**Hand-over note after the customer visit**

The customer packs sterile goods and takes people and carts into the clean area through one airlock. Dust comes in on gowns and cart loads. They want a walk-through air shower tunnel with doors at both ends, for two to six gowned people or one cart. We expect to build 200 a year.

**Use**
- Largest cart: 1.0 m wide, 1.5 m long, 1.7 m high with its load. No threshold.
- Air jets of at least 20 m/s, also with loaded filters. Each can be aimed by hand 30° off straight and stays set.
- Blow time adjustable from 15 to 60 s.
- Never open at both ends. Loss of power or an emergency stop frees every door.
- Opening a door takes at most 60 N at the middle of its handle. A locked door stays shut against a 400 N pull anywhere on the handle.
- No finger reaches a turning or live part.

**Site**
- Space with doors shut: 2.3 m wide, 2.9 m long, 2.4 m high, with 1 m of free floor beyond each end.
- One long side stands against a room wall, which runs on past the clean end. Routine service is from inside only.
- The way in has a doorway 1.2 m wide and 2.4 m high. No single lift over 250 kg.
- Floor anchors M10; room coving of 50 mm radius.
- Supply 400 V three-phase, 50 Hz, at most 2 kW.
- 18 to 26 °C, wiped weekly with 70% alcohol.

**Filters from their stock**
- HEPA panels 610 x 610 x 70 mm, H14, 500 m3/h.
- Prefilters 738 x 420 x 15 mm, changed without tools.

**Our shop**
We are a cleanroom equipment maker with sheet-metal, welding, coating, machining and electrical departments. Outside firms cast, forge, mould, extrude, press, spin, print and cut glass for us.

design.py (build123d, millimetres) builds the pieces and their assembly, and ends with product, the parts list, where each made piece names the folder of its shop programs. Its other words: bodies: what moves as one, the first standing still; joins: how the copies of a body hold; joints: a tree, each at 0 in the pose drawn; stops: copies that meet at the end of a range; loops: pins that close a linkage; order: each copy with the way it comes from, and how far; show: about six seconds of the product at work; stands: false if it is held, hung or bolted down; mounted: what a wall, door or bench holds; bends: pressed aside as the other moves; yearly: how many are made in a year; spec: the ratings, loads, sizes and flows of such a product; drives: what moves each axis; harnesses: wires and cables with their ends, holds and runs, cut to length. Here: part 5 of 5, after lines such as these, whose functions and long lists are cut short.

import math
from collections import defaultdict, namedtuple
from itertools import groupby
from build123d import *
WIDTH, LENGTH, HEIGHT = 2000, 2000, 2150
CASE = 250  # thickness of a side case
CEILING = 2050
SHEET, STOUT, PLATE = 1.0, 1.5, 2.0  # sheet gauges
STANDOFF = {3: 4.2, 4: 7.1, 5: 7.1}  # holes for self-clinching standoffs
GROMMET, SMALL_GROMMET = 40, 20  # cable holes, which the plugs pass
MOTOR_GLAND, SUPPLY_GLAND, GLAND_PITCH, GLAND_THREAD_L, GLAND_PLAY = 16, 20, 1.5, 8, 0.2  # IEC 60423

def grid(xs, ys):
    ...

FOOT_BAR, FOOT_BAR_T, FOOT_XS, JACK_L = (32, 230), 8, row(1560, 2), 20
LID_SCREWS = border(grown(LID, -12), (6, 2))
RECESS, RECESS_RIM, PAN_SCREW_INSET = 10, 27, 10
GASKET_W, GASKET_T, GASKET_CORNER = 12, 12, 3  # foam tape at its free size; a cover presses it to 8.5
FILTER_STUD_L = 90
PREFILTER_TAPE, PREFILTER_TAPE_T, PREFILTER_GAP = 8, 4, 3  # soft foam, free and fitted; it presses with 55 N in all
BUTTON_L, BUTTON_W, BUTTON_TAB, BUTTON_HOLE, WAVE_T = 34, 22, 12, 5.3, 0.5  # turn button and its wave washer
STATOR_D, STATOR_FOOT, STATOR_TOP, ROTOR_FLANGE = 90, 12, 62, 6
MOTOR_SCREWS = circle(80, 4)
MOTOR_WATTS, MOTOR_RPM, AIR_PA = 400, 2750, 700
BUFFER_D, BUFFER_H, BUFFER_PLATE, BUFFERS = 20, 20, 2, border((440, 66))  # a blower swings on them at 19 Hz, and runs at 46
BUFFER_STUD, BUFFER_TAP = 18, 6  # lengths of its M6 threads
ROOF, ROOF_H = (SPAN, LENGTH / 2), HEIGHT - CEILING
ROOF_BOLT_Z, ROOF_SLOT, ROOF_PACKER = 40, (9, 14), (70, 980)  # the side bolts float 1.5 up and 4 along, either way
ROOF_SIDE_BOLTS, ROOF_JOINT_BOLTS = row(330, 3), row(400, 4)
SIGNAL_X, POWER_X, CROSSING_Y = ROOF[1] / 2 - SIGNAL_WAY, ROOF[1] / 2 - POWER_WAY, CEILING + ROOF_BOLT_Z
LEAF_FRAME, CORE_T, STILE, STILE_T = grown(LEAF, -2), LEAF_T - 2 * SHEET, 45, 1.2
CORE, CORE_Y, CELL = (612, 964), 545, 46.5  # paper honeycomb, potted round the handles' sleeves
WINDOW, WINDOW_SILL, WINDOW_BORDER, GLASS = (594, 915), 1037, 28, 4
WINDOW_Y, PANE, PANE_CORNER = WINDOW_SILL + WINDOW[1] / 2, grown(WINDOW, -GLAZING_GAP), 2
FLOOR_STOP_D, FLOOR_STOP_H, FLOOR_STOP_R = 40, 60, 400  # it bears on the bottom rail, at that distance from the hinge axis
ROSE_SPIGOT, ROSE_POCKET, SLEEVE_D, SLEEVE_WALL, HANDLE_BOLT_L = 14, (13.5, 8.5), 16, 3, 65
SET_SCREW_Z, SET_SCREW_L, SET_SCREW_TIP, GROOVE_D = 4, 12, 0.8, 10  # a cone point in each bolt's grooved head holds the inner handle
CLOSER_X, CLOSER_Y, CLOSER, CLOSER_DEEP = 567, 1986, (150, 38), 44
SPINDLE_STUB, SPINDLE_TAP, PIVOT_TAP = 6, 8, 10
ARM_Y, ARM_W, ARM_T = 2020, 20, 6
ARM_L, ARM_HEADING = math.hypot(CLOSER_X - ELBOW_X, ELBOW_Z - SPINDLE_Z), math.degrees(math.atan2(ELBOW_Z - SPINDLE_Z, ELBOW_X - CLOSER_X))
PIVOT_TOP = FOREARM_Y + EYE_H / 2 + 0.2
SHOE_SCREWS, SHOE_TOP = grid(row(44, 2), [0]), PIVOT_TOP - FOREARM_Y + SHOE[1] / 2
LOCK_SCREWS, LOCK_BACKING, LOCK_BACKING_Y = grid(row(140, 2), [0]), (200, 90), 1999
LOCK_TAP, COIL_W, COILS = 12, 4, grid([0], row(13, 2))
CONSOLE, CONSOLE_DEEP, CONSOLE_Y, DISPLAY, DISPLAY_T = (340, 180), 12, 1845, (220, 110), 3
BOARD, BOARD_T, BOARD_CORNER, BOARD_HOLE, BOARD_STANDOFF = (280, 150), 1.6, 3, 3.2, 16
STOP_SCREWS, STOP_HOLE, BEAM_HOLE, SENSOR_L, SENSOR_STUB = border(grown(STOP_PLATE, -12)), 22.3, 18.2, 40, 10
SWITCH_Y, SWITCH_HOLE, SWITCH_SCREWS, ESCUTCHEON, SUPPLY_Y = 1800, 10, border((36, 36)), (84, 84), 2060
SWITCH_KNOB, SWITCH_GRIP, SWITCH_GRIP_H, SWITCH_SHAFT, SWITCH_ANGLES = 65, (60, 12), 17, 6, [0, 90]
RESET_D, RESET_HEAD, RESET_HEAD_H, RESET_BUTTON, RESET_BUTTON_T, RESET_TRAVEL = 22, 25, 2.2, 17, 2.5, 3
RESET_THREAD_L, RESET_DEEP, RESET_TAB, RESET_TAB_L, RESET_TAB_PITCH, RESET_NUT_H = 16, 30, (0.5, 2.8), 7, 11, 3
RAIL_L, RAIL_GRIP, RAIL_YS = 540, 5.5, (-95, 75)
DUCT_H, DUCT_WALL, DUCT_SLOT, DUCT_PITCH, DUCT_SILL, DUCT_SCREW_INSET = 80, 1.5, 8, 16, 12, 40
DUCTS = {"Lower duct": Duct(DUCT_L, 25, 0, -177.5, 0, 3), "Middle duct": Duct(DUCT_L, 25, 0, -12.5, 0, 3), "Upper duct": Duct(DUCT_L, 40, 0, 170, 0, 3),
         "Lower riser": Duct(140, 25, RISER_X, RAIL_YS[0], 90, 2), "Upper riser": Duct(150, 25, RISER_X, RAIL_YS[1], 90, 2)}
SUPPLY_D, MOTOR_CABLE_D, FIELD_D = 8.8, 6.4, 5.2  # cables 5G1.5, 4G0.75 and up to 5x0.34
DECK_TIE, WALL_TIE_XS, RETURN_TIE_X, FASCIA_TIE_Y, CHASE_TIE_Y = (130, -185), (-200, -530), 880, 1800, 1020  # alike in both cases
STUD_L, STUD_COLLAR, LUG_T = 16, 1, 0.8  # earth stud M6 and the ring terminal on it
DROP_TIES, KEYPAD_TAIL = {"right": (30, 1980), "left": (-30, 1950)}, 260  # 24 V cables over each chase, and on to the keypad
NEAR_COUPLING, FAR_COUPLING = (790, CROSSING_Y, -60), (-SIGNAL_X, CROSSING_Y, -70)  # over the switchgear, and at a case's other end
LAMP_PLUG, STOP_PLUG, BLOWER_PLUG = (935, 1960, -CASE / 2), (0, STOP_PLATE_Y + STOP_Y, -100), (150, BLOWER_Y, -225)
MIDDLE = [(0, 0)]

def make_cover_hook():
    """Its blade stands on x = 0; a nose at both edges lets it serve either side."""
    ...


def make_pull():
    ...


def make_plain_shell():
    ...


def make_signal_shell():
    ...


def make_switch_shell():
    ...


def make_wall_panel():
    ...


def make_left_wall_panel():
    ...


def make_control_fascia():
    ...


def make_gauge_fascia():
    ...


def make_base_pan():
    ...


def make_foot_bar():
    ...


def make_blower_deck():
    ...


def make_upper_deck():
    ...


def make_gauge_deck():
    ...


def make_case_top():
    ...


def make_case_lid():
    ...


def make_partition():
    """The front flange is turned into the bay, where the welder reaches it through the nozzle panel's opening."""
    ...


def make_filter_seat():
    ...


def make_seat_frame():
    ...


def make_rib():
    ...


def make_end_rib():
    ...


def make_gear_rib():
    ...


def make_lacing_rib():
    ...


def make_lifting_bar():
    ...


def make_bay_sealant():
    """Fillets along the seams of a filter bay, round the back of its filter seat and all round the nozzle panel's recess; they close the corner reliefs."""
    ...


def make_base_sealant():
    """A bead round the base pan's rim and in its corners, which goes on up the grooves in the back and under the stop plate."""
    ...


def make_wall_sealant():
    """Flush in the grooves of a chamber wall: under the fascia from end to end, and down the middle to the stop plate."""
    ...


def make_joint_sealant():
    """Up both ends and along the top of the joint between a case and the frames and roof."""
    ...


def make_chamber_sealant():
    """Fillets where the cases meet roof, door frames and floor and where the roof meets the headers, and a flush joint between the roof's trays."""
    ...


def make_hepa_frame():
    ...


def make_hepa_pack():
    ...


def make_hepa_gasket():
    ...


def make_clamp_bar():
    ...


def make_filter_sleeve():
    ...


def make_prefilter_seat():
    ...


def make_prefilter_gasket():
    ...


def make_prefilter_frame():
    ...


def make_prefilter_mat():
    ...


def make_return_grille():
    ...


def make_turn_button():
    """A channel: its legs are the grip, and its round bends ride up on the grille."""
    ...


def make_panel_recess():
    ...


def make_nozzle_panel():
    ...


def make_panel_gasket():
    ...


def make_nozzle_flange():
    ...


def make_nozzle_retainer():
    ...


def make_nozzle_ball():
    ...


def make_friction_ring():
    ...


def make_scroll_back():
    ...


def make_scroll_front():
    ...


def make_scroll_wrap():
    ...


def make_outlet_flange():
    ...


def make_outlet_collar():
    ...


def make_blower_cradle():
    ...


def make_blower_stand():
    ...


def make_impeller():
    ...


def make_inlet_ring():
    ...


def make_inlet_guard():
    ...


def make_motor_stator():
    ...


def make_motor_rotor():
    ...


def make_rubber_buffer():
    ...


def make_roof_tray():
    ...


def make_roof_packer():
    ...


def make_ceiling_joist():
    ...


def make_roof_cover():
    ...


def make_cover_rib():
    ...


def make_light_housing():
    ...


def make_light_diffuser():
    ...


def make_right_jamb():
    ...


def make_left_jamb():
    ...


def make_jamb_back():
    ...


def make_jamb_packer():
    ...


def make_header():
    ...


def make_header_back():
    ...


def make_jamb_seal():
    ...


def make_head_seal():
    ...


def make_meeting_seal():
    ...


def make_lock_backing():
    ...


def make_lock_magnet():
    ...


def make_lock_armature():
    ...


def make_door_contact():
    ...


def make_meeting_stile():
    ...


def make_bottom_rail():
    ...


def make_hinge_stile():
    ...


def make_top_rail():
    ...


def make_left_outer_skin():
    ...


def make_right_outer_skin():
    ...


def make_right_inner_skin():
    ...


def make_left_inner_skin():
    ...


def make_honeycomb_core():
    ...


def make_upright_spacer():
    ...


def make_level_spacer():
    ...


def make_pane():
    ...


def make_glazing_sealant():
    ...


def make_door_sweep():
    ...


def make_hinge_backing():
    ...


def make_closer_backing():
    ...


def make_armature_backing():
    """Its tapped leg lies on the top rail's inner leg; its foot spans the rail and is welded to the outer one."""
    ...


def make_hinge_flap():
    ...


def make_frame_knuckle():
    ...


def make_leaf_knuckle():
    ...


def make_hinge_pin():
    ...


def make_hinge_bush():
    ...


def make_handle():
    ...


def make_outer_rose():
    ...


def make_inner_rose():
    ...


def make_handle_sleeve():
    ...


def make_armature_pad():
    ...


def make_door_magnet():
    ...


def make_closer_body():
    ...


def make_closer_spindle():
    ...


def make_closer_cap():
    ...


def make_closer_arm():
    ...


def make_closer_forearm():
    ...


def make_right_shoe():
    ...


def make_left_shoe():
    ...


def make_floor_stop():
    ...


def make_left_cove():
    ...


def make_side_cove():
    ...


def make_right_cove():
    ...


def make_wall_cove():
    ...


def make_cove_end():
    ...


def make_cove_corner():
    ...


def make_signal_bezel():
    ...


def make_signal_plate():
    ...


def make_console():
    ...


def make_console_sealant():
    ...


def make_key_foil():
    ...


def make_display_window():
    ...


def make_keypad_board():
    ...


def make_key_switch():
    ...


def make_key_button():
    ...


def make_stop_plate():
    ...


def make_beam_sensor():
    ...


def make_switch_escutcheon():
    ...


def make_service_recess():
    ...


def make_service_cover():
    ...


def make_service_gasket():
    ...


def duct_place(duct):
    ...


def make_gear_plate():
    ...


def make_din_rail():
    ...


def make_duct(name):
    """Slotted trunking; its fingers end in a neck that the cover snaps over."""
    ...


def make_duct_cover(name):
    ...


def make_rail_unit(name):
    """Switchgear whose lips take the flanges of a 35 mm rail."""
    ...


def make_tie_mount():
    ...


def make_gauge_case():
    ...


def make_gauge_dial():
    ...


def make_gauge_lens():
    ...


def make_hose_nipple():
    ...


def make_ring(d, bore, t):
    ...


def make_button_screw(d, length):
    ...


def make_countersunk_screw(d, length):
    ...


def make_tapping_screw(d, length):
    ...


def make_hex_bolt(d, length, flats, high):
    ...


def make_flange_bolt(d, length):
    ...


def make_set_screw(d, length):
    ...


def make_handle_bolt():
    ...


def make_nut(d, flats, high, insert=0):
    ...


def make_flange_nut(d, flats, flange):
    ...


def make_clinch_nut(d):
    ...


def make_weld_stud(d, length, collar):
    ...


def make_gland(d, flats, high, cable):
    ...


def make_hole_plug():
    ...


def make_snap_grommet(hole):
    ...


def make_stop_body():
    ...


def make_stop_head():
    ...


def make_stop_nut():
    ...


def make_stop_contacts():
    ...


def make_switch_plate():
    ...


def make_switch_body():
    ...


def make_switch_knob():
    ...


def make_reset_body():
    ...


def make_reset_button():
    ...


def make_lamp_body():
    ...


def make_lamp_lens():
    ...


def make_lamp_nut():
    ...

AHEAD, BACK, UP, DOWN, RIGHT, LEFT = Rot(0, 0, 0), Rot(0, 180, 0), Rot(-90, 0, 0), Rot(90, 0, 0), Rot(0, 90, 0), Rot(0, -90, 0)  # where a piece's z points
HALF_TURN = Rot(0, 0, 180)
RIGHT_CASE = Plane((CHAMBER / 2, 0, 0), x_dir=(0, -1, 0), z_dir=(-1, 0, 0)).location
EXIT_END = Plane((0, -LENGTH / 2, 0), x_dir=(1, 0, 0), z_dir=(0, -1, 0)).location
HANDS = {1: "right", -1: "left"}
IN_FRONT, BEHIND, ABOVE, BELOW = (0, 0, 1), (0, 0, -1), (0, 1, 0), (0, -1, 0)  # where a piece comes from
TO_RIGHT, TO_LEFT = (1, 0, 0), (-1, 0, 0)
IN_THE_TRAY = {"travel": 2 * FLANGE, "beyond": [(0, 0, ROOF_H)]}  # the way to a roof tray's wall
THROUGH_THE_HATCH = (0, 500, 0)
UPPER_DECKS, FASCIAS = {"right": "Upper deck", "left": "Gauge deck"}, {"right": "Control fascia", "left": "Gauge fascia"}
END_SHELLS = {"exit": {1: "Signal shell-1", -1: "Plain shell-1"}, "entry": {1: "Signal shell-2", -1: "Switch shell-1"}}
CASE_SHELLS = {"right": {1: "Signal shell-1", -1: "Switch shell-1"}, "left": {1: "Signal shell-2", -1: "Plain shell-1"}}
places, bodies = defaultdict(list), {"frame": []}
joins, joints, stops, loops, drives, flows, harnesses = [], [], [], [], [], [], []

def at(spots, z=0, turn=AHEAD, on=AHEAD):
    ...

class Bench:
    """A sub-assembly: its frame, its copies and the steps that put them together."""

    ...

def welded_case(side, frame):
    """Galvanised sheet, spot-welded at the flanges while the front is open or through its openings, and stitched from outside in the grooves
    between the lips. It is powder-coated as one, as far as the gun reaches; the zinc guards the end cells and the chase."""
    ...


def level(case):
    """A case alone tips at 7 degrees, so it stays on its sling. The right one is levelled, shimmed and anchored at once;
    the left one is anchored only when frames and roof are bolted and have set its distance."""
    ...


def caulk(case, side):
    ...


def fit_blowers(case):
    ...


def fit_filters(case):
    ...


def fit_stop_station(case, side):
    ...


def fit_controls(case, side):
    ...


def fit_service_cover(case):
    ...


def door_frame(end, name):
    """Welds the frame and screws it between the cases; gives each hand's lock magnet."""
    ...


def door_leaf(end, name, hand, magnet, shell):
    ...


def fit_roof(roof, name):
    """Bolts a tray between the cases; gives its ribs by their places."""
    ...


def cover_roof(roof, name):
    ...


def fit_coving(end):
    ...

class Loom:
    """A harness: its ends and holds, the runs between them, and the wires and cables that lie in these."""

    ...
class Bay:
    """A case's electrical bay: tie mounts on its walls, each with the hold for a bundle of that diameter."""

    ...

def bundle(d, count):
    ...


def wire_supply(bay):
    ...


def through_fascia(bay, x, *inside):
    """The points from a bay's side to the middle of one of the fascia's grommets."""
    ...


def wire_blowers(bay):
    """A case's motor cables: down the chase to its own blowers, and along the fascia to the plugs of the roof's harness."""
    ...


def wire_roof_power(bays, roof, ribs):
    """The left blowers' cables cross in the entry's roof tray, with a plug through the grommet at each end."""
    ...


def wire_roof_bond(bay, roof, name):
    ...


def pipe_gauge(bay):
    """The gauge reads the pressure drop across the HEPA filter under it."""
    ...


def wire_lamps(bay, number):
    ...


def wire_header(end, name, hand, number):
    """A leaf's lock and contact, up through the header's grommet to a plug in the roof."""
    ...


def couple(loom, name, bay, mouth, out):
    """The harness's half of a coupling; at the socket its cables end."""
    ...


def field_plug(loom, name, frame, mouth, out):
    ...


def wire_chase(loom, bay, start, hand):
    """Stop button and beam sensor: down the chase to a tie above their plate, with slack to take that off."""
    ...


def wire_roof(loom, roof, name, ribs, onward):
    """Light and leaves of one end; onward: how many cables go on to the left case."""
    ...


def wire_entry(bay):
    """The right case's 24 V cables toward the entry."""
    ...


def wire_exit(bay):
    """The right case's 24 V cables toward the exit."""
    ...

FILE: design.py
def wire_left(bay):
    loom, pair = Loom("Left cables"), bundle(FIELD_D, 2)
    wall = [bay.back(loom, f"wall {k}", x, CROSSING_Y, TO_RIGHT, pair) for k, x in enumerate(WALL_TIE_XS, 1)]
    drop = bay.back(loom, "drop", *DROP_TIES["left"], BELOW, pair)
    loom.lay(drop, *wall, couple(loom, "left coupling", bay, FAR_COUPLING, BEHIND), tied=True)
    wire_chase(loom, bay, drop, -1)
    loom.fit(bay.case)


def wire_case(bay, number):
    """All that stays in a case when the tunnel is taken apart to travel."""
    wire_lamps(bay, number)
    for wire in (wire_supply, wire_blowers, wire_entry, wire_exit) if bay.side == "right" else (pipe_gauge, wire_blowers, wire_left):
        wire(bay)
    fit_stop_station(bay.case, bay.side)
    for name, duct in DUCTS.items() if bay.side == "right" else ():
        bay.plate.put(f"{name} cover", duct_place(duct) * Pos(0, 0, DUCT_H), travel=55, to=[f"{name}-1"], by="snap", beyond=[THROUGH_THE_HATCH])


def wire_tunnel(bays, roofs, ribs, ends):
    """The harnesses that stay in the frames and roof trays; their plugs go through the grommets, and are coupled through the hatches."""
    right, left = bays.values()
    wire_roof_power(bays, roofs["entry"], ribs["entry"])
    for name, bay in grid(roofs, bays.values()):
        wire_roof_bond(bay, roofs[name], name)
    for number, (name, hand) in enumerate(grid(ends, HANDS), 1):
        wire_header(ends[name], name, hand, number)
    round_the_corner = (SIGNAL_X + 50, CROSSING_Y, -55)

    loom = Loom("Entry roof cables")
    ties = wire_roof(loom, roofs["entry"], "entry", ribs["entry"], 1)
    loom.lay(couple(loom, "entry coupling", right, FAR_COUPLING, IN_FRONT), *through_fascia(right, -SIGNAL_X), ties[0], tied=True)
    corner = left.front(loom, "return", RETURN_TIE_X, CEILING, TO_RIGHT, FIELD_D)
    loom.lay(field_plug(loom, "entry lamps", left.case, LAMP_PLUG, ABOVE), corner, *through_fascia(left, SIGNAL_X, round_the_corner), ties[-1])
    loom.fit(right.case)

    loom = Loom("Exit roof cables")
    ties = wire_roof(loom, roofs["exit"], "exit", ribs["exit"], 2)
    loom.lay(couple(loom, "exit coupling", right, NEAR_COUPLING, TO_LEFT), *through_fascia(right, SIGNAL_X, round_the_corner), ties[0], tied=True)
    loom.lay(couple(loom, "left coupling", left, FAR_COUPLING, IN_FRONT), *through_fascia(left, -SIGNAL_X), ties[-1], tied=True)
    loom.fit(right.case)

# ---------------------------------------------------------------- the whole tunnel

def erect():
    site = Bench("tunnel", AHEAD)
    cases = {"right": site.within(RIGHT_CASE), "left": site.within(HALF_TURN * RIGHT_CASE)}
    turns = {"exit": AHEAD, "entry": HALF_TURN}
    roofs = {name: site.within(turn * Pos(0, -ROOF[1] / 2, CEILING)) for name, turn in turns.items()}
    ends = {name: site.within(turn * EXIT_END) for name, turn in turns.items()}
    bays = {side: Bay(case, side) for side, case in cases.items()}
    for number, (side, case) in enumerate(cases.items(), 1):
        case.take(welded_case(side, case.frame), (0, 100, 0))
        level(case)
        caulk(case, side)
        fit_blowers(case)
        fit_controls(case, side)
        wire_case(bays[side], number)
    magnets = {name: door_frame(end, name) for name, end in ends.items()}
    ribs = {name: fit_roof(roof, name) for name, roof in roofs.items()}
    site.put("Roof bolt", at(grid(ROOF_JOINT_BOLTS, [-SHEET]), CEILING + ROOF_BOLT_Z, DOWN), **IN_THE_TRAY)
    site.put("Lock nut M6", at(grid(ROOF_JOINT_BOLTS, [SHEET]), CEILING + ROOF_BOLT_Z, UP), **IN_THE_TRAY)
    wire_tunnel(bays, roofs, ribs, ends)
    for name, end in ends.items():
        for hand, word in HANDS.items():
            door_leaf(end, f"{name} {word}", hand, magnets[name][hand], END_SHELLS[name][hand])
    for name, roof in roofs.items():
        cover_roof(roof, name)
    site.gun("Chamber sealant", AHEAD, [f"{fascia}-1" for fascia in FASCIAS.values()])
    fit_service_cover(cases["right"])
    for side, case in cases.items():
        case.gun("Joint sealant", AHEAD, CASE_SHELLS[side].values())
        top = case.within(Pos(0, HEIGHT, -CASE / 2) * UP)
        top.put("Case lid")
        top.put("Tapping screw", at(LID_SCREWS, SHEET))
        fit_filters(case)
    fit_coving(ends["exit"])
    return site.steps


order = erect()


def copies(piece, shape):
    return [place * shape for place in places[piece]]


if __name__ == "__main__":
    assembly = Compound(children=[
        *copies("Clinch nut M5", make_clinch_nut(5)),  # Clinch nut M5
        *copies("Rib", make_rib()),  # Rib
        *copies("End rib", make_end_rib()),  # End rib
        *copies("Blower deck", make_blower_deck()),  # Blower deck
        *copies("Upper deck", make_upper_deck()),  # Upper deck
        *copies("Signal shell", make_signal_shell()),  # Signal shell
        *copies("Switch shell", make_switch_shell()),  # Switch shell
        *copies("Partition", make_partition()),  # Partition
        *copies("Filter seat", make_filter_seat()),  # Filter seat
        *copies("Seat frame", make_seat_frame()),  # Seat frame
        *copies("Filter stud", make_weld_stud(8, FILTER_STUD_L, 9)),  # Filter stud
        *copies("Gear rib", make_gear_rib()),  # Gear rib
        *copies("Lifting bar", make_lifting_bar()),  # Lifting bar
        *copies("Earth stud", make_weld_stud(6, STUD_L, 14)),  # Earth stud
        *copies("Earth nut", make_flange_nut(6, 10, 14.2)),  # Earth nut
        *copies("Bay sealant", make_bay_sealant()),  # Bay sealant
        *copies("Base sealant", make_base_sealant()),  # Base sealant
        *copies("Wall sealant", make_wall_sealant()),  # Wall sealant
        *copies("Tie mount", make_tie_mount()),  # Tie mount
        *copies("Case top", make_case_top()),  # Case top
        *copies("Base pan", make_base_pan()),  # Base pan
        *copies("Foot bar", make_foot_bar()),  # Foot bar
        *copies("Levelling bolt", make_hex_bolt(8, JACK_L, 13, 5.3)),  # Levelling bolt
        *copies("Blower stand", make_blower_stand()),  # Blower stand
        *copies("Clinch nut M6", make_clinch_nut(6)),  # Clinch nut M6
        *copies("Wall panel", make_wall_panel()),  # Wall panel
        *copies("Left wall panel", make_left_wall_panel()),  # Left wall panel
        *copies("Panel recess", make_panel_recess()),  # Panel recess
        *copies("Panel standoff", make_ring(STANDOFF[5], 5, RECESS)),  # Panel standoff
        *copies("Prefilter seat", make_prefilter_seat()),  # Prefilter seat
        *copies("Control fascia", make_control_fascia()),  # Control fascia
        *copies("Service recess", make_service_recess()),  # Service recess
        *copies("Motor gland", make_gland(MOTOR_GLAND, 19, 23, MOTOR_CABLE_D)),  # Motor gland
        *copies("Motor gland nut", make_nut(MOTOR_GLAND, 22, 5)),  # Motor gland nut
        *copies("Rubber buffer", make_rubber_buffer()),  # Rubber buffer
        *copies("Scroll back", make_scroll_back()),  # Scroll back
        *copies("Scroll wrap", make_scroll_wrap()),  # Scroll wrap
        *copies("Scroll front", make_scroll_front()),  # Scroll front
        *copies("Outlet flange", make_outlet_flange()),  # Outlet flange
        *copies("Blower cradle", make_blower_cradle()),  # Blower cradle
        *copies("Outlet collar", make_outlet_collar()),  # Outlet collar
        *copies("Motor stator", make_motor_stator()),  # Motor stator
        *copies("Motor rotor", make_motor_rotor()),  # Motor rotor
        *copies("Screw M6x12", make_button_screw(6, 12)),  # Screw M6x12
        *copies("Impeller", make_impeller()),  # Impeller
        *copies("Screw M5x8", make_button_screw(5, 8)),  # Screw M5x8
        *copies("Inlet ring", make_inlet_ring()),  # Inlet ring
        *copies("Inlet guard", make_inlet_guard()),  # Inlet guard
        *copies("Tapping screw", make_tapping_screw(4.2, 9.5)),  # Tapping screw
        *copies("Screw M6x8", make_button_screw(6, 8)),  # Screw M6x8
        *copies("Signal bezel", make_signal_bezel()),  # Signal bezel
        *copies("Signal plate", make_signal_plate()),  # Signal plate
        *copies("Red lamp", make_lamp_body()),  # Red lamp
        *copies("Red lens", make_lamp_lens()),  # Red lens
        *copies("Red lamp nut", make_lamp_nut()),  # Red lamp nut
        *copies("Green lamp", make_lamp_body()),  # Green lamp
        *copies("Green lens", make_lamp_lens()),  # Green lens
        *copies("Green lamp nut", make_lamp_nut()),  # Green lamp nut
        *copies("Stop plate", make_stop_plate()),  # Stop plate
        *copies("Stop body", make_stop_body()),  # Stop body
        *copies("Stop head", make_stop_head()),  # Stop head
        *copies("Stop nut", make_stop_nut()),  # Stop nut
        *copies("Stop contacts", make_stop_contacts()),  # Stop contacts
        *copies("Beam receiver", make_beam_sensor()),  # Beam receiver
        *copies("Beam sensor nut", make_nut(18, 24, 4)),  # Beam sensor nut
        *copies("Snap grommet", make_snap_grommet(GROMMET)),  # Snap grommet
        *copies("Supply gland", make_gland(SUPPLY_GLAND, 25, 27, SUPPLY_D)),  # Supply gland
        *copies("Supply gland nut", make_nut(SUPPLY_GLAND, 26, 6)),  # Supply gland nut
        *copies("Switch escutcheon", make_switch_escutcheon()),  # Switch escutcheon
        *copies("Switch body", make_switch_body()),  # Switch body
        *copies("Switch plate", make_switch_plate()),  # Switch plate
        *copies("Screw M4x12", make_button_screw(4, 12)),  # Screw M4x12
        *copies("Switch knob", make_switch_knob()),  # Switch knob
        *copies("Reset body", make_reset_body()),  # Reset body
        *copies("Reset button", make_reset_button()),  # Reset button
        *copies("Reset nut", make_nut(RESET_D, RESET_HEAD, RESET_NUT_H)),  # Reset nut
        *copies("Gear plate", make_gear_plate()),  # Gear plate
        *copies("Lower duct", make_duct("Lower duct")),  # Lower duct
        *copies("Lower duct cover", make_duct_cover("Lower duct")),  # Lower duct cover
        *copies("Middle duct", make_duct("Middle duct")),  # Middle duct
        *copies("Middle duct cover", make_duct_cover("Middle duct")),  # Middle duct cover
        *copies("Upper duct", make_duct("Upper duct")),  # Upper duct
        *copies("Upper duct cover", make_duct_cover("Upper duct")),  # Upper duct cover
        *copies("Lower riser", make_duct("Lower riser")),  # Lower riser
        *copies("Lower riser cover", make_duct_cover("Lower riser")),  # Lower riser cover
        *copies("Upper riser", make_duct("Upper riser")),  # Upper riser
        *copies("Upper riser cover", make_duct_cover("Upper riser")),  # Upper riser cover
        *copies("DIN rail", make_din_rail()),  # DIN rail
        *copies("End stop", make_rail_unit("End stop")),  # End stop
        *copies("Earth terminal", make_rail_unit("Earth terminal")),  # Earth terminal
        *copies("Neutral terminal", make_rail_unit("Neutral terminal")),  # Neutral terminal
        *copies("Terminal block", make_rail_unit("Terminal block")),  # Terminal block
        *copies("Lock terminals", make_rail_unit("Lock terminals")),  # Lock terminals
        *copies("Terminal pair", make_rail_unit("Terminal pair")),  # Terminal pair
        *copies("Plus block", make_rail_unit("Plus block")),  # Plus block
        *copies("Minus block", make_rail_unit("Minus block")),  # Minus block
        *copies("DC breaker", make_rail_unit("DC breaker")),  # DC breaker
        *copies("Control breaker", make_rail_unit("Control breaker")),  # Control breaker
        *copies("Main breaker", make_rail_unit("Main breaker")),  # Main breaker
        *copies("Contactor", make_rail_unit("Contactor")),  # Contactor
        *copies("Motor protector", make_rail_unit("Motor protector")),  # Motor protector
        *copies("Power supply", make_rail_unit("Power supply")),  # Power supply
        *copies("PLC", make_rail_unit("PLC")),  # PLC
        *copies("Safety relay", make_rail_unit("Safety relay")),  # Safety relay
        *copies("Console", make_console()),  # Console
        *copies("Console sealant", make_console_sealant()),  # Console sealant
        *copies("Key foil", make_key_foil()),  # Key foil
        *copies("Console standoff", make_ring(STANDOFF[4], 4, CONSOLE_DEEP)),  # Console standoff
        *copies("Board standoff", make_ring(STANDOFF[3], 3, BOARD_STANDOFF)),  # Board standoff
        *copies("Display window", make_display_window()),  # Display window
        *copies("Keypad board", make_keypad_board()),  # Keypad board
        *copies("Key switch", make_key_switch()),  # Key switch
        *copies("Key button", make_key_button()),  # Key button
        *copies("Screw M3x6", make_button_screw(3, 6)),  # Screw M3x6
        *copies("Screw M4x8", make_button_screw(4, 8)),  # Screw M4x8
        *copies("Gauge deck", make_gauge_deck()),  # Gauge deck
        *copies("Plain shell", make_plain_shell()),  # Plain shell
        *copies("Gauge fascia", make_gauge_fascia()),  # Gauge fascia
        *copies("Beam emitter", make_beam_sensor()),  # Beam emitter
        *copies("Hose nipple", make_hose_nipple()),  # Hose nipple
        *copies("Gauge case", make_gauge_case()),  # Gauge case
        *copies("Gauge dial", make_gauge_dial()),  # Gauge dial
        *copies("Gauge lens", make_gauge_lens()),  # Gauge lens
        *copies("Header", make_header()),  # Header
        *copies("Header back", make_header_back()),  # Header back
        *copies("Lock backing", make_lock_backing()),  # Lock backing
        *copies("Right jamb", make_right_jamb()),  # Right jamb
        *copies("Hinge backing", make_hinge_backing()),  # Hinge backing
        *copies("Jamb back", make_jamb_back()),  # Jamb back
        *copies("Jamb packer", make_jamb_packer()),  # Jamb packer
        *copies("Left jamb", make_left_jamb()),  # Left jamb
        *copies("Head seal", make_head_seal()),  # Head seal
        *copies("Jamb seal", make_jamb_seal()),  # Jamb seal
        *copies("Lock magnet", make_lock_magnet()),  # Lock magnet
        *copies("Door contact", make_door_contact()),  # Door contact
        *copies("Small tapping screw", make_tapping_screw(2.9, 9.5)),  # Small tapping screw
        *copies("Frame screw", make_flange_bolt(5, 10)),  # Frame screw
        *copies("Hole plug", make_hole_plug()),  # Hole plug
        *copies("Roof tray", make_roof_tray()),  # Roof tray
        *copies("Roof packer", make_roof_packer()),  # Roof packer
        *copies("Ceiling joist", make_ceiling_joist()),  # Ceiling joist
        *copies("Lacing rib", make_lacing_rib()),  # Lacing rib
        *copies("Header grommet", make_snap_grommet(SMALL_GROMMET)),  # Header grommet
        *copies("Light housing", make_light_housing()),  # Light housing
        *copies("Light diffuser", make_light_diffuser()),  # Light diffuser
        *copies("Roof bolt", make_flange_bolt(6, 12)),  # Roof bolt
        *copies("Lock nut M6", make_nut(6, 10, 5.2, 1.8)),  # Lock nut M6
        *copies("Hinge flap", make_hinge_flap()),  # Hinge flap
        *copies("Frame knuckle", make_frame_knuckle()),  # Frame knuckle
        *copies("Hinge bush", make_hinge_bush()),  # Hinge bush
        *copies("Hinge screw", make_countersunk_screw(5, 12)),  # Hinge screw
        *copies("Top rail", make_top_rail()),  # Top rail
        *copies("Closer backing", make_closer_backing()),  # Closer backing
        *copies("Armature backing", make_armature_backing()),  # Armature backing
        *copies("Hinge stile", make_hinge_stile()),  # Hinge stile
        *copies("Meeting stile", make_meeting_stile()),  # Meeting stile
        *copies("Bottom rail", make_bottom_rail()),  # Bottom rail
        *copies("Right inner skin", make_right_inner_skin()),  # Right inner skin
        *copies("Left inner skin", make_left_inner_skin()),  # Left inner skin
        *copies("Level spacer", make_level_spacer()),  # Level spacer
        *copies("Upright spacer", make_upright_spacer()),  # Upright spacer
        *copies("Honeycomb core", make_honeycomb_core()),  # Honeycomb core
        *copies("Handle sleeve", make_handle_sleeve()),  # Handle sleeve
        *copies("Right outer skin", make_right_outer_skin()),  # Right outer skin
        *copies("Left outer skin", make_left_outer_skin()),  # Left outer skin
        *copies("Glazing sealant", make_glazing_sealant()),  # Glazing sealant
        *copies("Pane", make_pane()),  # Pane
        *copies("Door sweep", make_door_sweep()),  # Door sweep
        *copies("Door magnet", make_door_magnet()),  # Door magnet
        *copies("Handle", make_handle()),  # Handle
        *copies("Outer rose", make_outer_rose()),  # Outer rose
        *copies("Handle bolt", make_handle_bolt()),  # Handle bolt
        *copies("Inner rose", make_inner_rose()),  # Inner rose
        *copies("Handle set screw", make_set_screw(4, SET_SCREW_L)),  # Handle set screw
        *copies("Armature pad", make_armature_pad()),  # Armature pad
        *copies("Lock armature", make_lock_armature()),  # Lock armature
        *copies("Armature screw", make_countersunk_screw(6, 20)),  # Armature screw
        *copies("Leaf knuckle", make_leaf_knuckle()),  # Leaf knuckle
        *copies("Closer body", make_closer_body()),  # Closer body
        *copies("Closer spindle", make_closer_spindle()),  # Closer spindle
        *copies("Closer cap", make_closer_cap()),  # Closer cap
        *copies("Screw M5x16", make_button_screw(5, 16)),  # Screw M5x16
        *copies("Hinge pin", make_hinge_pin()),  # Hinge pin
        *copies("Right shoe", make_right_shoe()),  # Right shoe
        *copies("Closer arm", make_closer_arm()),  # Closer arm
        *copies("Closer forearm", make_closer_forearm()),  # Closer forearm
        *copies("Floor stop", make_floor_stop()),  # Floor stop
        *copies("Meeting seal", make_meeting_seal()),  # Meeting seal
        *copies("Left shoe", make_left_shoe()),  # Left shoe
        *copies("Roof cover", make_roof_cover()),  # Roof cover
        *copies("Cover rib", make_cover_rib()),  # Cover rib
        *copies("Chamber sealant", make_chamber_sealant()),  # Chamber sealant
        *copies("Joint sealant", make_joint_sealant()),  # Joint sealant
        *copies("Service cover", make_service_cover()),  # Service cover
        *copies("Cover hook", make_cover_hook()),  # Cover hook
        *copies("Pull", make_pull()),  # Pull
        *copies("Service gasket", make_service_gasket()),  # Service gasket
        *copies("Panel screw", make_button_screw(5, 10)),  # Panel screw
        *copies("Case lid", make_case_lid()),  # Case lid
        *copies("HEPA frame", make_hepa_frame()),  # HEPA frame
        *copies("HEPA pack", make_hepa_pack()),  # HEPA pack
        *copies("HEPA gasket", make_hepa_gasket()),  # HEPA gasket
        *copies("Filter sleeve", make_filter_sleeve()),  # Filter sleeve
        *copies("Clamp bar", make_clamp_bar()),  # Clamp bar
        *copies("Lock nut M8", make_nut(8, 13, 6.8, 2.4)),  # Lock nut M8
        *copies("Nozzle panel", make_nozzle_panel()),  # Nozzle panel
        *copies("Panel gasket", make_panel_gasket()),  # Panel gasket
        *copies("Nozzle ball", make_nozzle_ball()),  # Nozzle ball
        *copies("Nozzle flange", make_nozzle_flange()),  # Nozzle flange
        *copies("Friction ring", make_friction_ring()),  # Friction ring
        *copies("Nozzle retainer", make_nozzle_retainer()),  # Nozzle retainer
        *copies("Return grille", make_return_grille()),  # Return grille
        *copies("Prefilter frame", make_prefilter_frame()),  # Prefilter frame
        *copies("Prefilter mat", make_prefilter_mat()),  # Prefilter mat
        *copies("Prefilter gasket", make_prefilter_gasket()),  # Prefilter gasket
        *copies("Turn button", make_turn_button()),  # Turn button
        *copies("Wave washer", make_ring(10, BUTTON_HOLE, WAVE_T)),  # Wave washer
        *copies("Side cove", make_side_cove()),  # Side cove
        *copies("Left cove", make_left_cove()),  # Left cove
        *copies("Cove end", make_cove_end()),  # Cove end
        *copies("Right cove", make_right_cove()),  # Right cove
        *copies("Cove corner", make_cove_corner()),  # Cove corner
        *copies("Wall cove", make_wall_cove()),  # Wall cove
    ])

WHITE = "#dcdbd2 paint"


def made(material, finish, *names):
    return {name: {"folder": name.lower().replace(" ", "_"), "material": material, "finish": finish} for name in names}


def bought(name, material, finish, grams, **words):
    return {"bought": name, "material": material, "finish": finish, "grams": grams, **words}


def threads(d, pitch, z0, z1, spots=MIDDLE, male=False):
    return [{"male": male, "d": d, "pitch": pitch, "from": [x, y, z0], "to": [x, y, z1]} for x, y in spots]


MOTOR_UNIT = "motorised impeller 280, backward-curved, balanced G6.3 on its external-rotor induction motor, 400 V three-phase, 0.4 kW, 2750 rpm, sealed ball bearings"
HEPA_UNIT = "HEPA panel filter H14 610 x 610 x 70, 500 m3/h, with gasket 15 x 10"
PREFILTER_UNIT = "panel prefilter G4 738 x 420 x 15"
CLOSER_UNIT = "hydraulic overhead door closer, EN 1154 size 2, for leaves to 40 kg, with backcheck"
LIGHT_UNIT = "recessed cleanroom LED lamp 600 x 110, 24 V 18 W"
STOP_UNIT = "emergency stop button 22 mm, 40 mm head, twist release, 2 NC"
SWITCH_UNIT = "main switch disconnector 16 A, 0-1, 4-pole, IEC 60947-3, red handle on a yellow plate, takes three padlocks at off"
RESET_UNIT = "reset push button 22 mm, stainless, momentary, 1 NO, 24 V 2 A"
KEY_UNIT = "tactile switch 12 x 12, through-hole, 2.6 N, with round cap 12"
GAUGE_UNIT = "differential pressure gauge 114, 0 to 500 Pa"
LAMP_UNIT = "panel indicator lamp 16 mm, LED, 24 V DC, "
FOAM_TAPE = f"self-adhesive closed-cell EPDM foam tape {GASKET_W} x {GASKET_T}, "
GEAR_CASE = ("PA6-GF30 V0", "light grey plastic")
BLOWERS = [drive["joint"] for drive in drives]
JETS = [joint["name"] for joint in joints if joint["type"] == "ball"]

product = {
    "name": "Multi-person air shower tunnel",
    "yearly": 200,
    "pieces": {
        **made("galvanised steel DX51D", WHITE, "Signal shell", "Switch shell", "Plain shell", "Wall panel", "Left wall panel", "Control fascia", "Gauge fascia",
               "Base pan", "Blower deck", "Upper deck", "Gauge deck", "Case top", "Partition", "Filter seat", "Seat frame", "Rib", "Gear rib", "End rib", "Lifting bar",
               "Prefilter seat", "Blower stand", "Panel recess", "Service recess"),
        **made("steel DC01", WHITE, "Case lid", "Return grille", "Nozzle panel", "Service cover", "Cover hook", "Roof tray", "Roof cover", "Lacing rib", "Cover rib", "Ceiling joist",
               "Right jamb", "Left jamb", "Jamb back", "Header", "Header back", "Top rail", "Bottom rail", "Hinge stile", "Meeting stile",
               "Right outer skin", "Left outer skin", "Right inner skin", "Left inner skin"),
        **made("mild steel S235", WHITE, "Foot bar", "Lock backing", "Hinge backing", "Closer backing", "Armature backing", "Hinge flap", "Frame knuckle", "Leaf knuckle", "Pull"),
        **made("steel DC01", "grey paint", "Scroll back", "Scroll front", "Scroll wrap", "Outlet flange", "Blower cradle"),
        **made("galvanised steel DX51D", "zinc steel", "Inlet guard", "Gear plate"),
        **made("aluminium 5052-H32", "aluminium", "Jamb packer", "Roof packer"),
        **made("aluminium 6063-T6", "black paint", "Upright spacer", "Level spacer"),
        **made("aluminium 6063-T6", "aluminium", "Handle sleeve"),
        **made("stainless steel 304", "chrome", "Nozzle flange", "Nozzle ball", "Handle", "Outer rose", "Inner rose"),
        **made("stainless steel 304", "stainless steel", "Filter sleeve", "Clamp bar", "Turn button", "Stop plate", "Console", "Signal plate", "Switch escutcheon", "Hinge pin"),
        **made("acrylic", "clear", "Display window"),
        **made("PET", "clear", "Key foil"),
        **made("acetal (POM)", "white plastic", "Nozzle retainer"),
        **made("ABS", "dark grey plastic", "Signal bezel"),
        **made("PVC", "#e2e0d5 plastic", "Side cove", "Left cove", "Right cove", "Wall cove"),
        **made("rubber EPDM", "black rubber", "Jamb seal", "Head seal", "Door sweep", "Armature pad"),
        **made("silicone", "#d0d0c8 plastic", "Meeting seal"),
        **made("foam", "black rubber", "Outlet collar", "Friction ring"),
        **made("FR4", "green", "Keypad board"),
        "Panel gasket": bought(FOAM_TAPE + "3.4 m", "foam", "black rubber", 65),
        "Service gasket": bought(FOAM_TAPE + "1.9 m", "foam", "black rubber", 36),
        "Prefilter gasket": bought(f"self-adhesive soft polyurethane foam tape {PREFILTER_TAPE} x {PREFILTER_TAPE_T}, 3 kPa at 25 %, 2.3 m", "foam", "black rubber", 3),
        "Cove end": bought("end cap for cleanroom coving R50", "ABS", "#e2e0d5 plastic", 8),
        "Cove corner": bought("inside corner for cleanroom coving R50", "ABS", "#e2e0d5 plastic", 25),
        "Pane": bought(f"toughened safety glass {PANE[0]} x {PANE[1]} x {GLASS}, EN 12150, ground edges", "glass", "clear", 5375),
        "Glazing sealant": bought("neutral-cure glazing silicone, 110 ml from the cartridge", "silicone", "black plastic", 115),
        "Honeycomb core": bought(f"flame-retardant paper honeycomb {CORE[0]} x {CORE[1]} x {CORE_T}, {CELL} across flats, with two potted holes", "card", "#b08d5b paint", 520),
        "Motor stator": bought(MOTOR_UNIT, "aluminium and steel", "aluminium", 3100, threads=threads(6, 1, 0, STATOR_FOOT - 1, MOTOR_SCREWS)),
        "Motor rotor": bought(MOTOR_UNIT, "aluminium and steel", "black paint", 1700),
        "Impeller": bought(MOTOR_UNIT, "aluminium", "aluminium", 460),
        "Inlet ring": bought("inlet ring for a backward-curved wheel 280", "aluminium", "aluminium", 180),
        "Rubber buffer": bought("rubber buffer mount 20 x 20 M6, stud 18 mm and tapped hole, 40 Shore A", "rubber NR", "black rubber", 20,
                                threads=threads(6, 1, 0, -BUFFER_STUD, male=True) + threads(6, 1, BUFFER_H, BUFFER_H - BUFFER_TAP)),
        "HEPA frame": bought(HEPA_UNIT, "aluminium", "aluminium", 2300),
        "HEPA pack": bought(HEPA_UNIT, "glass-fibre paper", "white plastic", 1500),
        "HEPA gasket": bought(HEPA_UNIT, "foam", "black rubber", 58),
        "Prefilter frame": bought(PREFILTER_UNIT, "aluminium", "aluminium", 380),
        "Prefilter mat": bought(PREFILTER_UNIT, "polyester felt", "white plastic", 70),
        "Closer body": bought(CLOSER_UNIT, "aluminium", "#b9bbc0 paint", 680),
        "Closer spindle": bought(CLOSER_UNIT, "steel", "steel", 55, threads=threads(5, 0.8, ARM_Y - CLOSER_Y + ARM_T - 0.5, ARM_Y - CLOSER_Y - SPINDLE_TAP)),
        "Closer cap": bought(CLOSER_UNIT, "ABS", "#b9bbc0 plastic", 4),
        "Closer arm": bought("door closer main arm 255", "steel", "zinc steel", 250, threads=threads(5, 0.8, PIVOT_TOP - ARM_Y, PIVOT_TOP - ARM_Y - PIVOT_TAP, [(ARM_L, 0)])),
        "Closer forearm": bought("door closer adjustable forearm 245", "steel", "zinc steel", 150),
        "Floor stop": bought(f"floor door stop {FLOOR_STOP_D} x {FLOOR_STOP_H}, nylon over a steel core tapped M10", "PA6", "black plastic", 240),
        **{f"{word.title()} shoe": bought(f"door closer frame shoe, {word}", "steel", "zinc steel", 45, threads=threads(5, 0.8, SHOE_TOP, SHOE_TOP - PIVOT_TAP)) for word in HANDS.values()},
        "Hinge bush": bought("flanged plain bush 10 x 12 x 15, flange 18, plastic", "filled pa6 with solid lubricant", "dark grey plastic", 0.96),
        "Handle bolt": bought("back-to-back handle bolt M8 x 65 with grooved socket head, A2-70", "stainless steel 304", "stainless steel", 31, threads=threads(8, 1.25, 28 - HANDLE_BOLT_L, -HANDLE_BOLT_L, male=True)),
        "Handle set screw": bought("set screw with cone point M4 x 12, ISO 4027, A2", "stainless steel 304", "stainless steel", 0.8, threads=threads(4, 0.7, 0, 2 - SET_SCREW_L, male=True)),
        "Lock magnet": bought("mortise electromagnetic lock 1.8 kN, 24 V 4 W with varistor and bond sensor output, open without power", "aluminium and steel", "aluminium", 800, threads=threads(4, 0.7, 0, LOCK_TAP, LOCK_SCREWS)),
        "Lock armature": bought("armature plate 130 x 28 x 10 with two guide pins", "steel", "zinc steel", 280),
        "Door contact": bought("reed switch door contact, NO, 24 V 0.5 A, gap 7", "ABS", "black plastic", 10),
        "Door magnet": {"bought": "MAGNET 10x5"},
        "Light housing": bought(LIGHT_UNIT, "aluminium", "white paint", 750),
        "Light diffuser": bought(LIGHT_UNIT, "PC", "white plastic", 150),
        **{f"{colour} lamp": bought(LAMP_UNIT + colour.lower(), "brass, nickel-plated", "nickel", 22.1, threads=threads(16, 1, 0, -24, male=True)) for colour in ("Red", "Green")},
        **{f"{colour} lamp nut": bought(LAMP_UNIT + colour.lower(), "brass, nickel-plated", "nickel", 2.4, threads=threads(16, 1, -2, -4.5)) for colour in ("Red", "Green")},
        "Red lens": bought(LAMP_UNIT + "red", "PC", "#5a3436 plastic", 0.39),
        "Green lens": bought(LAMP_UNIT + "green", "PC", "#344a3e plastic", 0.39),
        "Stop body": bought(STOP_UNIT, "PA6", "black plastic", 14, threads=threads(22, 1.5, -13, -0.5, male=True)),
        "Stop head": bought(STOP_UNIT, "PA6", "red plastic", 14),
        "Stop nut": bought(STOP_UNIT, "PA6", "grey plastic", 4, threads=threads(22, 1.5, -8, -2)),
        "Stop contacts": bought(STOP_UNIT, "PA6", "grey plastic", 28),
        **{f"Beam {kind}": bought(f"infrared through-beam sensor M18, {kind}, 24 V", "brass, nickel-plated", "nickel", 45, threads=threads(18, 1, 0, -SENSOR_L, male=True)) for kind in ("emitter", "receiver")},
        "Beam sensor nut": bought("panel nut M18 x 1", "brass, nickel-plated", "nickel", 8, threads=threads(18, 1, 0, 4)),
        "Switch plate": bought(SWITCH_UNIT, "ABS", "yellow plastic", 32),
        "Switch body": bought(SWITCH_UNIT, "PA6", "black plastic", 62, threads=threads(4, 0.7, -2, -14, SWITCH_SCREWS)),
        "Switch knob": bought(SWITCH_UNIT, "PA6", "red plastic", 24),
        "Reset body": bought(RESET_UNIT, "stainless steel 304", "stainless steel", 28.8, threads=threads(RESET_D, 1, 0, -RESET_THREAD_L, male=True)),
        "Reset button": bought(RESET_UNIT, "stainless steel 304", "stainless steel", 4.8),
        "Reset nut": bought(RESET_UNIT, "brass, nickel-plated", "nickel", 5, threads=threads(RESET_D, 1, 0, RESET_NUT_H)),
        "Gauge case": bought(GAUGE_UNIT, "aluminium", "dark grey paint", 480),
        "Gauge dial": bought(GAUGE_UNIT, "aluminium", "white paint", 25),
        "Gauge lens": bought(GAUGE_UNIT, "acrylic", "clear", 20),
        "Hose nipple": bought("hose nipple M5 for 6 x 4 hose", "brass", "nickel", 4, threads=threads(5, 0.8, 0, -5, male=True)),
        "DIN rail": bought(f"top-hat rail 35 x 7.5, IEC 60715, {RAIL_L} long", "steel", "zinc steel", 190),
        **{name: bought(f"slotted wiring duct {duct.wide} x {DUCT_H}, {duct.long} long", "PVC", "grey plastic", round(0.3 * duct.long)) for name, duct in DUCTS.items()},
        **{f"{name} cover": bought(f"snap-on duct cover {duct.wide}, {duct.long} long", "PVC", "grey plastic", round(0.07 * duct.long)) for name, duct in DUCTS.items()},
        "DC breaker": bought("circuit breaker 1-pole Z4 24 V DC", *GEAR_CASE, 67),
        "Main breaker": bought("circuit breaker 3-pole C10 400 V", *GEAR_CASE, 204),
        "Control breaker": bought("circuit breaker 1-pole C6 230 V", *GEAR_CASE, 67),
        "Contactor": bought("contactor 3-pole 9 A with NC mirror contact, coil 24 V DC with suppressor diode", *GEAR_CASE, 130),
        "Motor protector": bought("motor protection breaker 0.63 to 1 A, 400 V, with trip contact", *GEAR_CASE, 260),
        "Power supply": bought("rail power supply 24 V 5 A 120 W, class II", *GEAR_CASE, 290),
        "PLC": bought("PLC module 24 V 14 in 10 out, relay outputs 2 A", *GEAR_CASE, 599),
        "Safety relay": bought("safety relay 24 V", "PA6-GF30 V0", "yellow plastic", 193),
        "Neutral terminal": bought("rail terminal 2.5 mm2 24 A", "PA6-GF30 V0", "blue plastic", 7.3),
        "Terminal block": bought("rail terminal block 2.5 mm2, 4 ways, three clamps a way", *GEAR_CASE, 32),
        "Lock terminals": bought("rail terminal block 2.5 mm2, 5 ways, three clamps a way", *GEAR_CASE, 40),
        "Terminal pair": bought("rail terminal block 2.5 mm2, 2 ways, three clamps a way", *GEAR_CASE, 16),
        "Plus block": bought("rail distribution terminal 2.5 mm2, 16 clamps, red", "PA6-GF30 V0", "red plastic", 34),
        "Minus block": bought("rail distribution terminal 2.5 mm2, 16 clamps, white", "PA6-GF30 V0", "white plastic", 34),
        "Earth terminal": bought("rail earth terminal 2.5 mm2", "PA6-GF30 V0", "green plastic", 10),
        "End stop": bought("end stop for 35 mm rail", "PA6", "grey plastic", 8),
        "Motor gland": bought("nylon gland M16 x 1.5 for a 6.4 mm motor cable", "PA6", "light grey plastic", 6.4, threads=threads(MOTOR_GLAND, GLAND_PITCH, 0, -GLAND_THREAD_L, male=True)),
        "Motor gland nut": bought("gland locknut M16 x 1.5", "PA6", "light grey plastic", 1.3, threads=threads(MOTOR_GLAND, GLAND_PITCH, 0, 5)),
        "Supply gland": bought("cable gland M20 x 1.5, cable 7 to 13 mm, nylon, IP68", "PA6", "light grey plastic", 12.8, threads=threads(SUPPLY_GLAND, GLAND_PITCH, 0, -GLAND_THREAD_L, male=True)),
        "Supply gland nut": bought("gland locknut M20 x 1.5", "PA6", "light grey plastic", 2, threads=threads(SUPPLY_GLAND, GLAND_PITCH, 0, 6)),
        "Snap grommet": bought("snap-in nylon grommet, hole 40, bore 36, 1 mm panel", "PA6", "black plastic", 2.3),
        "Header grommet": bought("snap-in nylon grommet, hole 20, bore 16, 1 mm panel", "PA6", "black plastic", 1.1),
        "Hole plug": bought("hole plug 16 mm, flat head 20, panel 0.8 to 3.2", "PA6", "white plastic", 0.95),
        "Frame screw": bought("hex flange bolt M5 x 10, class 8.8, zinc plated, DIN 6921", "steel, class 8.8", "zinc steel", 4.2, threads=threads(5, 0.8, -1.6, -10, male=True)),
        "Roof bolt": bought("hex flange bolt M6 x 12, class 8.8, zinc plated, DIN 6921", "steel, class 8.8", "zinc steel", 7.5, threads=threads(6, 1, -2, -12, male=True)),
        "Filter stud": bought("weld stud M8 x 90, ISO 13918, stainless", "stainless steel 304", "stainless steel", 32, threads=threads(8, 1.25, 2, FILTER_STUD_L, male=True)),
        "Earth stud": bought("earthing weld stud M6 x 16 with flange 14, steel 4.8, copper plated", "mild steel S235", "copper plated steel", 4, threads=threads(6, 1, 2, STUD_L, male=True)),
        "Earth nut": bought("serrated flange nut M6, class 8, zinc plated, DIN 6923", "steel, class 8", "zinc steel", 3.8, threads=threads(6, 1, 0, 6)),
        "Tie mount": bought("self-adhesive cable tie mount 28 x 28", "ABS", "white plastic", 2),
        **{f"{name} sealant": bought(f"neutral-cure silicone sealant for cleanrooms, {ml} ml from the cartridge", "silicone", "#e2e0d5 plastic", ml)
           for name, ml in {"Bay": 340, "Base": 60, "Wall": 8, "Console": 7, "Chamber": 390, "Joint": 100}.items()},
        "Key switch": bought(KEY_UNIT, "PA6", "black plastic", 0.85),
        "Key button": bought(KEY_UNIT, "ABS", "grey plastic", 1.2),
        **{name: {"bought": size, "finish": "stainless steel"} for name, size in {
            "Panel screw": "ISO7380 M5x10", "Screw M3x6": "ISO7380 M3x6", "Screw M4x8": "ISO7380 M4x8", "Screw M4x12": "ISO7380 M4x12", "Screw M5x8": "ISO7380 M5x8",
            "Screw M5x16": "ISO7380 M5x16", "Screw M6x8": "ISO7380 M6x8", "Screw M6x12": "ISO7380 M6x12",
            "Hinge screw": "ISO10642 M5x12", "Armature screw": "ISO10642 M6x20",
            "Tapping screw": "TAPPING 4.2x9.5", "Small tapping screw": "TAPPING 2.9x9.5", "Lock nut M8": "ISO7040 M8",
            "Lock nut M6": "ISO7040 M6", "Wave washer": "DIN137 M5", "Clinch nut M5": "CLINCH M5", "Clinch nut M6": "CLINCH M6",
            "Board standoff": "STANDOFF M3x16", "Console standoff": "STANDOFF M4x12", "Panel standoff": "STANDOFF M5x10", "Levelling bolt": "ISO4017 M8x20"}.items()},
    },
    "bodies": bodies,
    "joins": joins,
    "joints": joints,
    "stops": stops,
    "loops": loops,
    "drives": drives,
    "bends": [[f"Meeting seal-{k}", f"Right outer skin-{k}"] for k in (1, 2)],
    # Supplies
    #   400 V three-phase, N and PE, 4.2 A, from the room: 5G1.5, supply gland, four-pole main switch, 5G1.5, main breaker C10
    #   230 V 0.6 A from L1: control breaker C6, which bears the inrush, power supply
    #   24 V 3.3 A from the power supply: DC breaker Z4, plus and minus blocks; PLC, safety relay, keypad board, locks, sensors, lamps, lights
    # Loads and inputs
    #   four blower motors, 0.9 A each: Q0, contactor, links, a motor protector each, 4G0.75 down the chase, gland, plug pair beside the blower
    #   four lock magnets, 0.17 A each: Q1 and Q2, fed through the safety relay; 5x0.34 to a plug pair in the roof over each leaf
    #   four door contacts, in series at each end: I0 and I1; the locks' bond sensors: I6 to I9; both in the locks' cables
    #   beam emitter and receiver: I2; 2x0.34 and 3x0.34 down the chases
    #   two stop buttons, two channels in series: safety relay, which drops contactor and locks and reports on I4; 4x0.34 down the chases
    #   reset button, in series with the contactor's mirror contact: S33 and S34 of the safety relay; 2x0.34
    #   two green and two red lamps: Q3 to Q6; 4x0.34 to a plug pair behind each plate
    #   two lights, 0.75 A each: Q7 and Q8; 2x0.34 in the roof
    #   trip contacts of the motor protectors, in series: I5
    #   keypad board, which times the blow: Q9 and I3; 4x0.34
    #   earth: a stud for the supply and one for the switchgear; a jumper of 2.5 mm2 from each roof tray to each case; a core to each motor; a wire to the PLC's FE
    #   whatever passes from a case to the roof, or from the roof to a door frame, has a plug pair there
    #   lids, covers and door frames carry nothing over 24 V, and are earthed by screws that bear on bare metal
    # Cycle
    #   an open entry leaf locks the exit and lights the chamber; from then on the PLC stores any break of the beam as "occupied"
    #   occupied and with the entry shut again, both ends lock; once all four locks report their bond, the blowers start
    #   a lock that doesn't bond frees the entry again; the exit is freed only while both entry locks hold
    #   after 10 to 99 s the blowers stop and the exit is freed; the entry stays locked until the exit has shut; the way back has no blow
    #   a stop button or loss of power stops the blowers and frees all four leaves until reset is pressed; a welded contactor bars the reset
    "harnesses": harnesses,
    "order": order,
    "stands": False,
    "mounted": ["Base pan-1", "Base pan-2", "Floor stop-1"],  # four M10 floor anchors for each pan and one for the stop, which belong to the site

    "show": [
        {"move": {"main switch": SWITCH_ANGLES[1], "entry right": 90, "entry left": 90, **{f"{name}.tilt": 25 for name in JETS}}, "seconds": 1},
        {"move": {"entry right": 0, "entry left": 0}, "light": True, "seconds": 1},
        {"move": {name: 2160 for name in BLOWERS}, "light": True, "seconds": 2, "steady": True},
        {"move": {"exit right": 90, "exit left": 90}, "seconds": 1.5},
        {"move": {"exit right": 0, "exit left": 0}, "seconds": 1.5},
    ],
    "spec": {
        "size": [None, None, HEIGHT],
        "grams": 570000,
        "volts": 400, "watts": 1700, "rpm": MOTOR_RPM, "range_c": [18, 26],
        "mates": [*[[f"Filter seat-{k}", "HEPA panel 610 x 610"] for k in range(1, 5)], *[[f"Prefilter seat-{k}", "prefilter 738 x 420"] for k in range(1, 5)],
                  ["Base pan-1", "floor anchors"], ["Base pan-2", "floor anchors"], ["Floor stop-1", "floor anchors"]],
        "loads": [{"on": "Handle-1", "newtons": 400, "way": [0, -1, 0]},  # a pull on the locked door
                  {"on": "Lock magnet-1", "newtons": 1800, "way": [0, -1, 0]},  # all that the lock holds
                  {"on": "Lifting bar-1", "newtons": 1000, "way": [0, 0, 1]},  # half of a fitted case
                  {"on": "Lifting bar-1", "newtons": 1155, "way": [0, 0.5, 0.866]}],  # the same on a sling's leg at 30 degrees
        # Air: each blower drives 380 m3/h through six nozzles of 30 (4241 mm2), at 600 to 700 Pa; the jets leave at 25 m/s, and at 22 with loaded filters
        "flows": flows,
    },
}
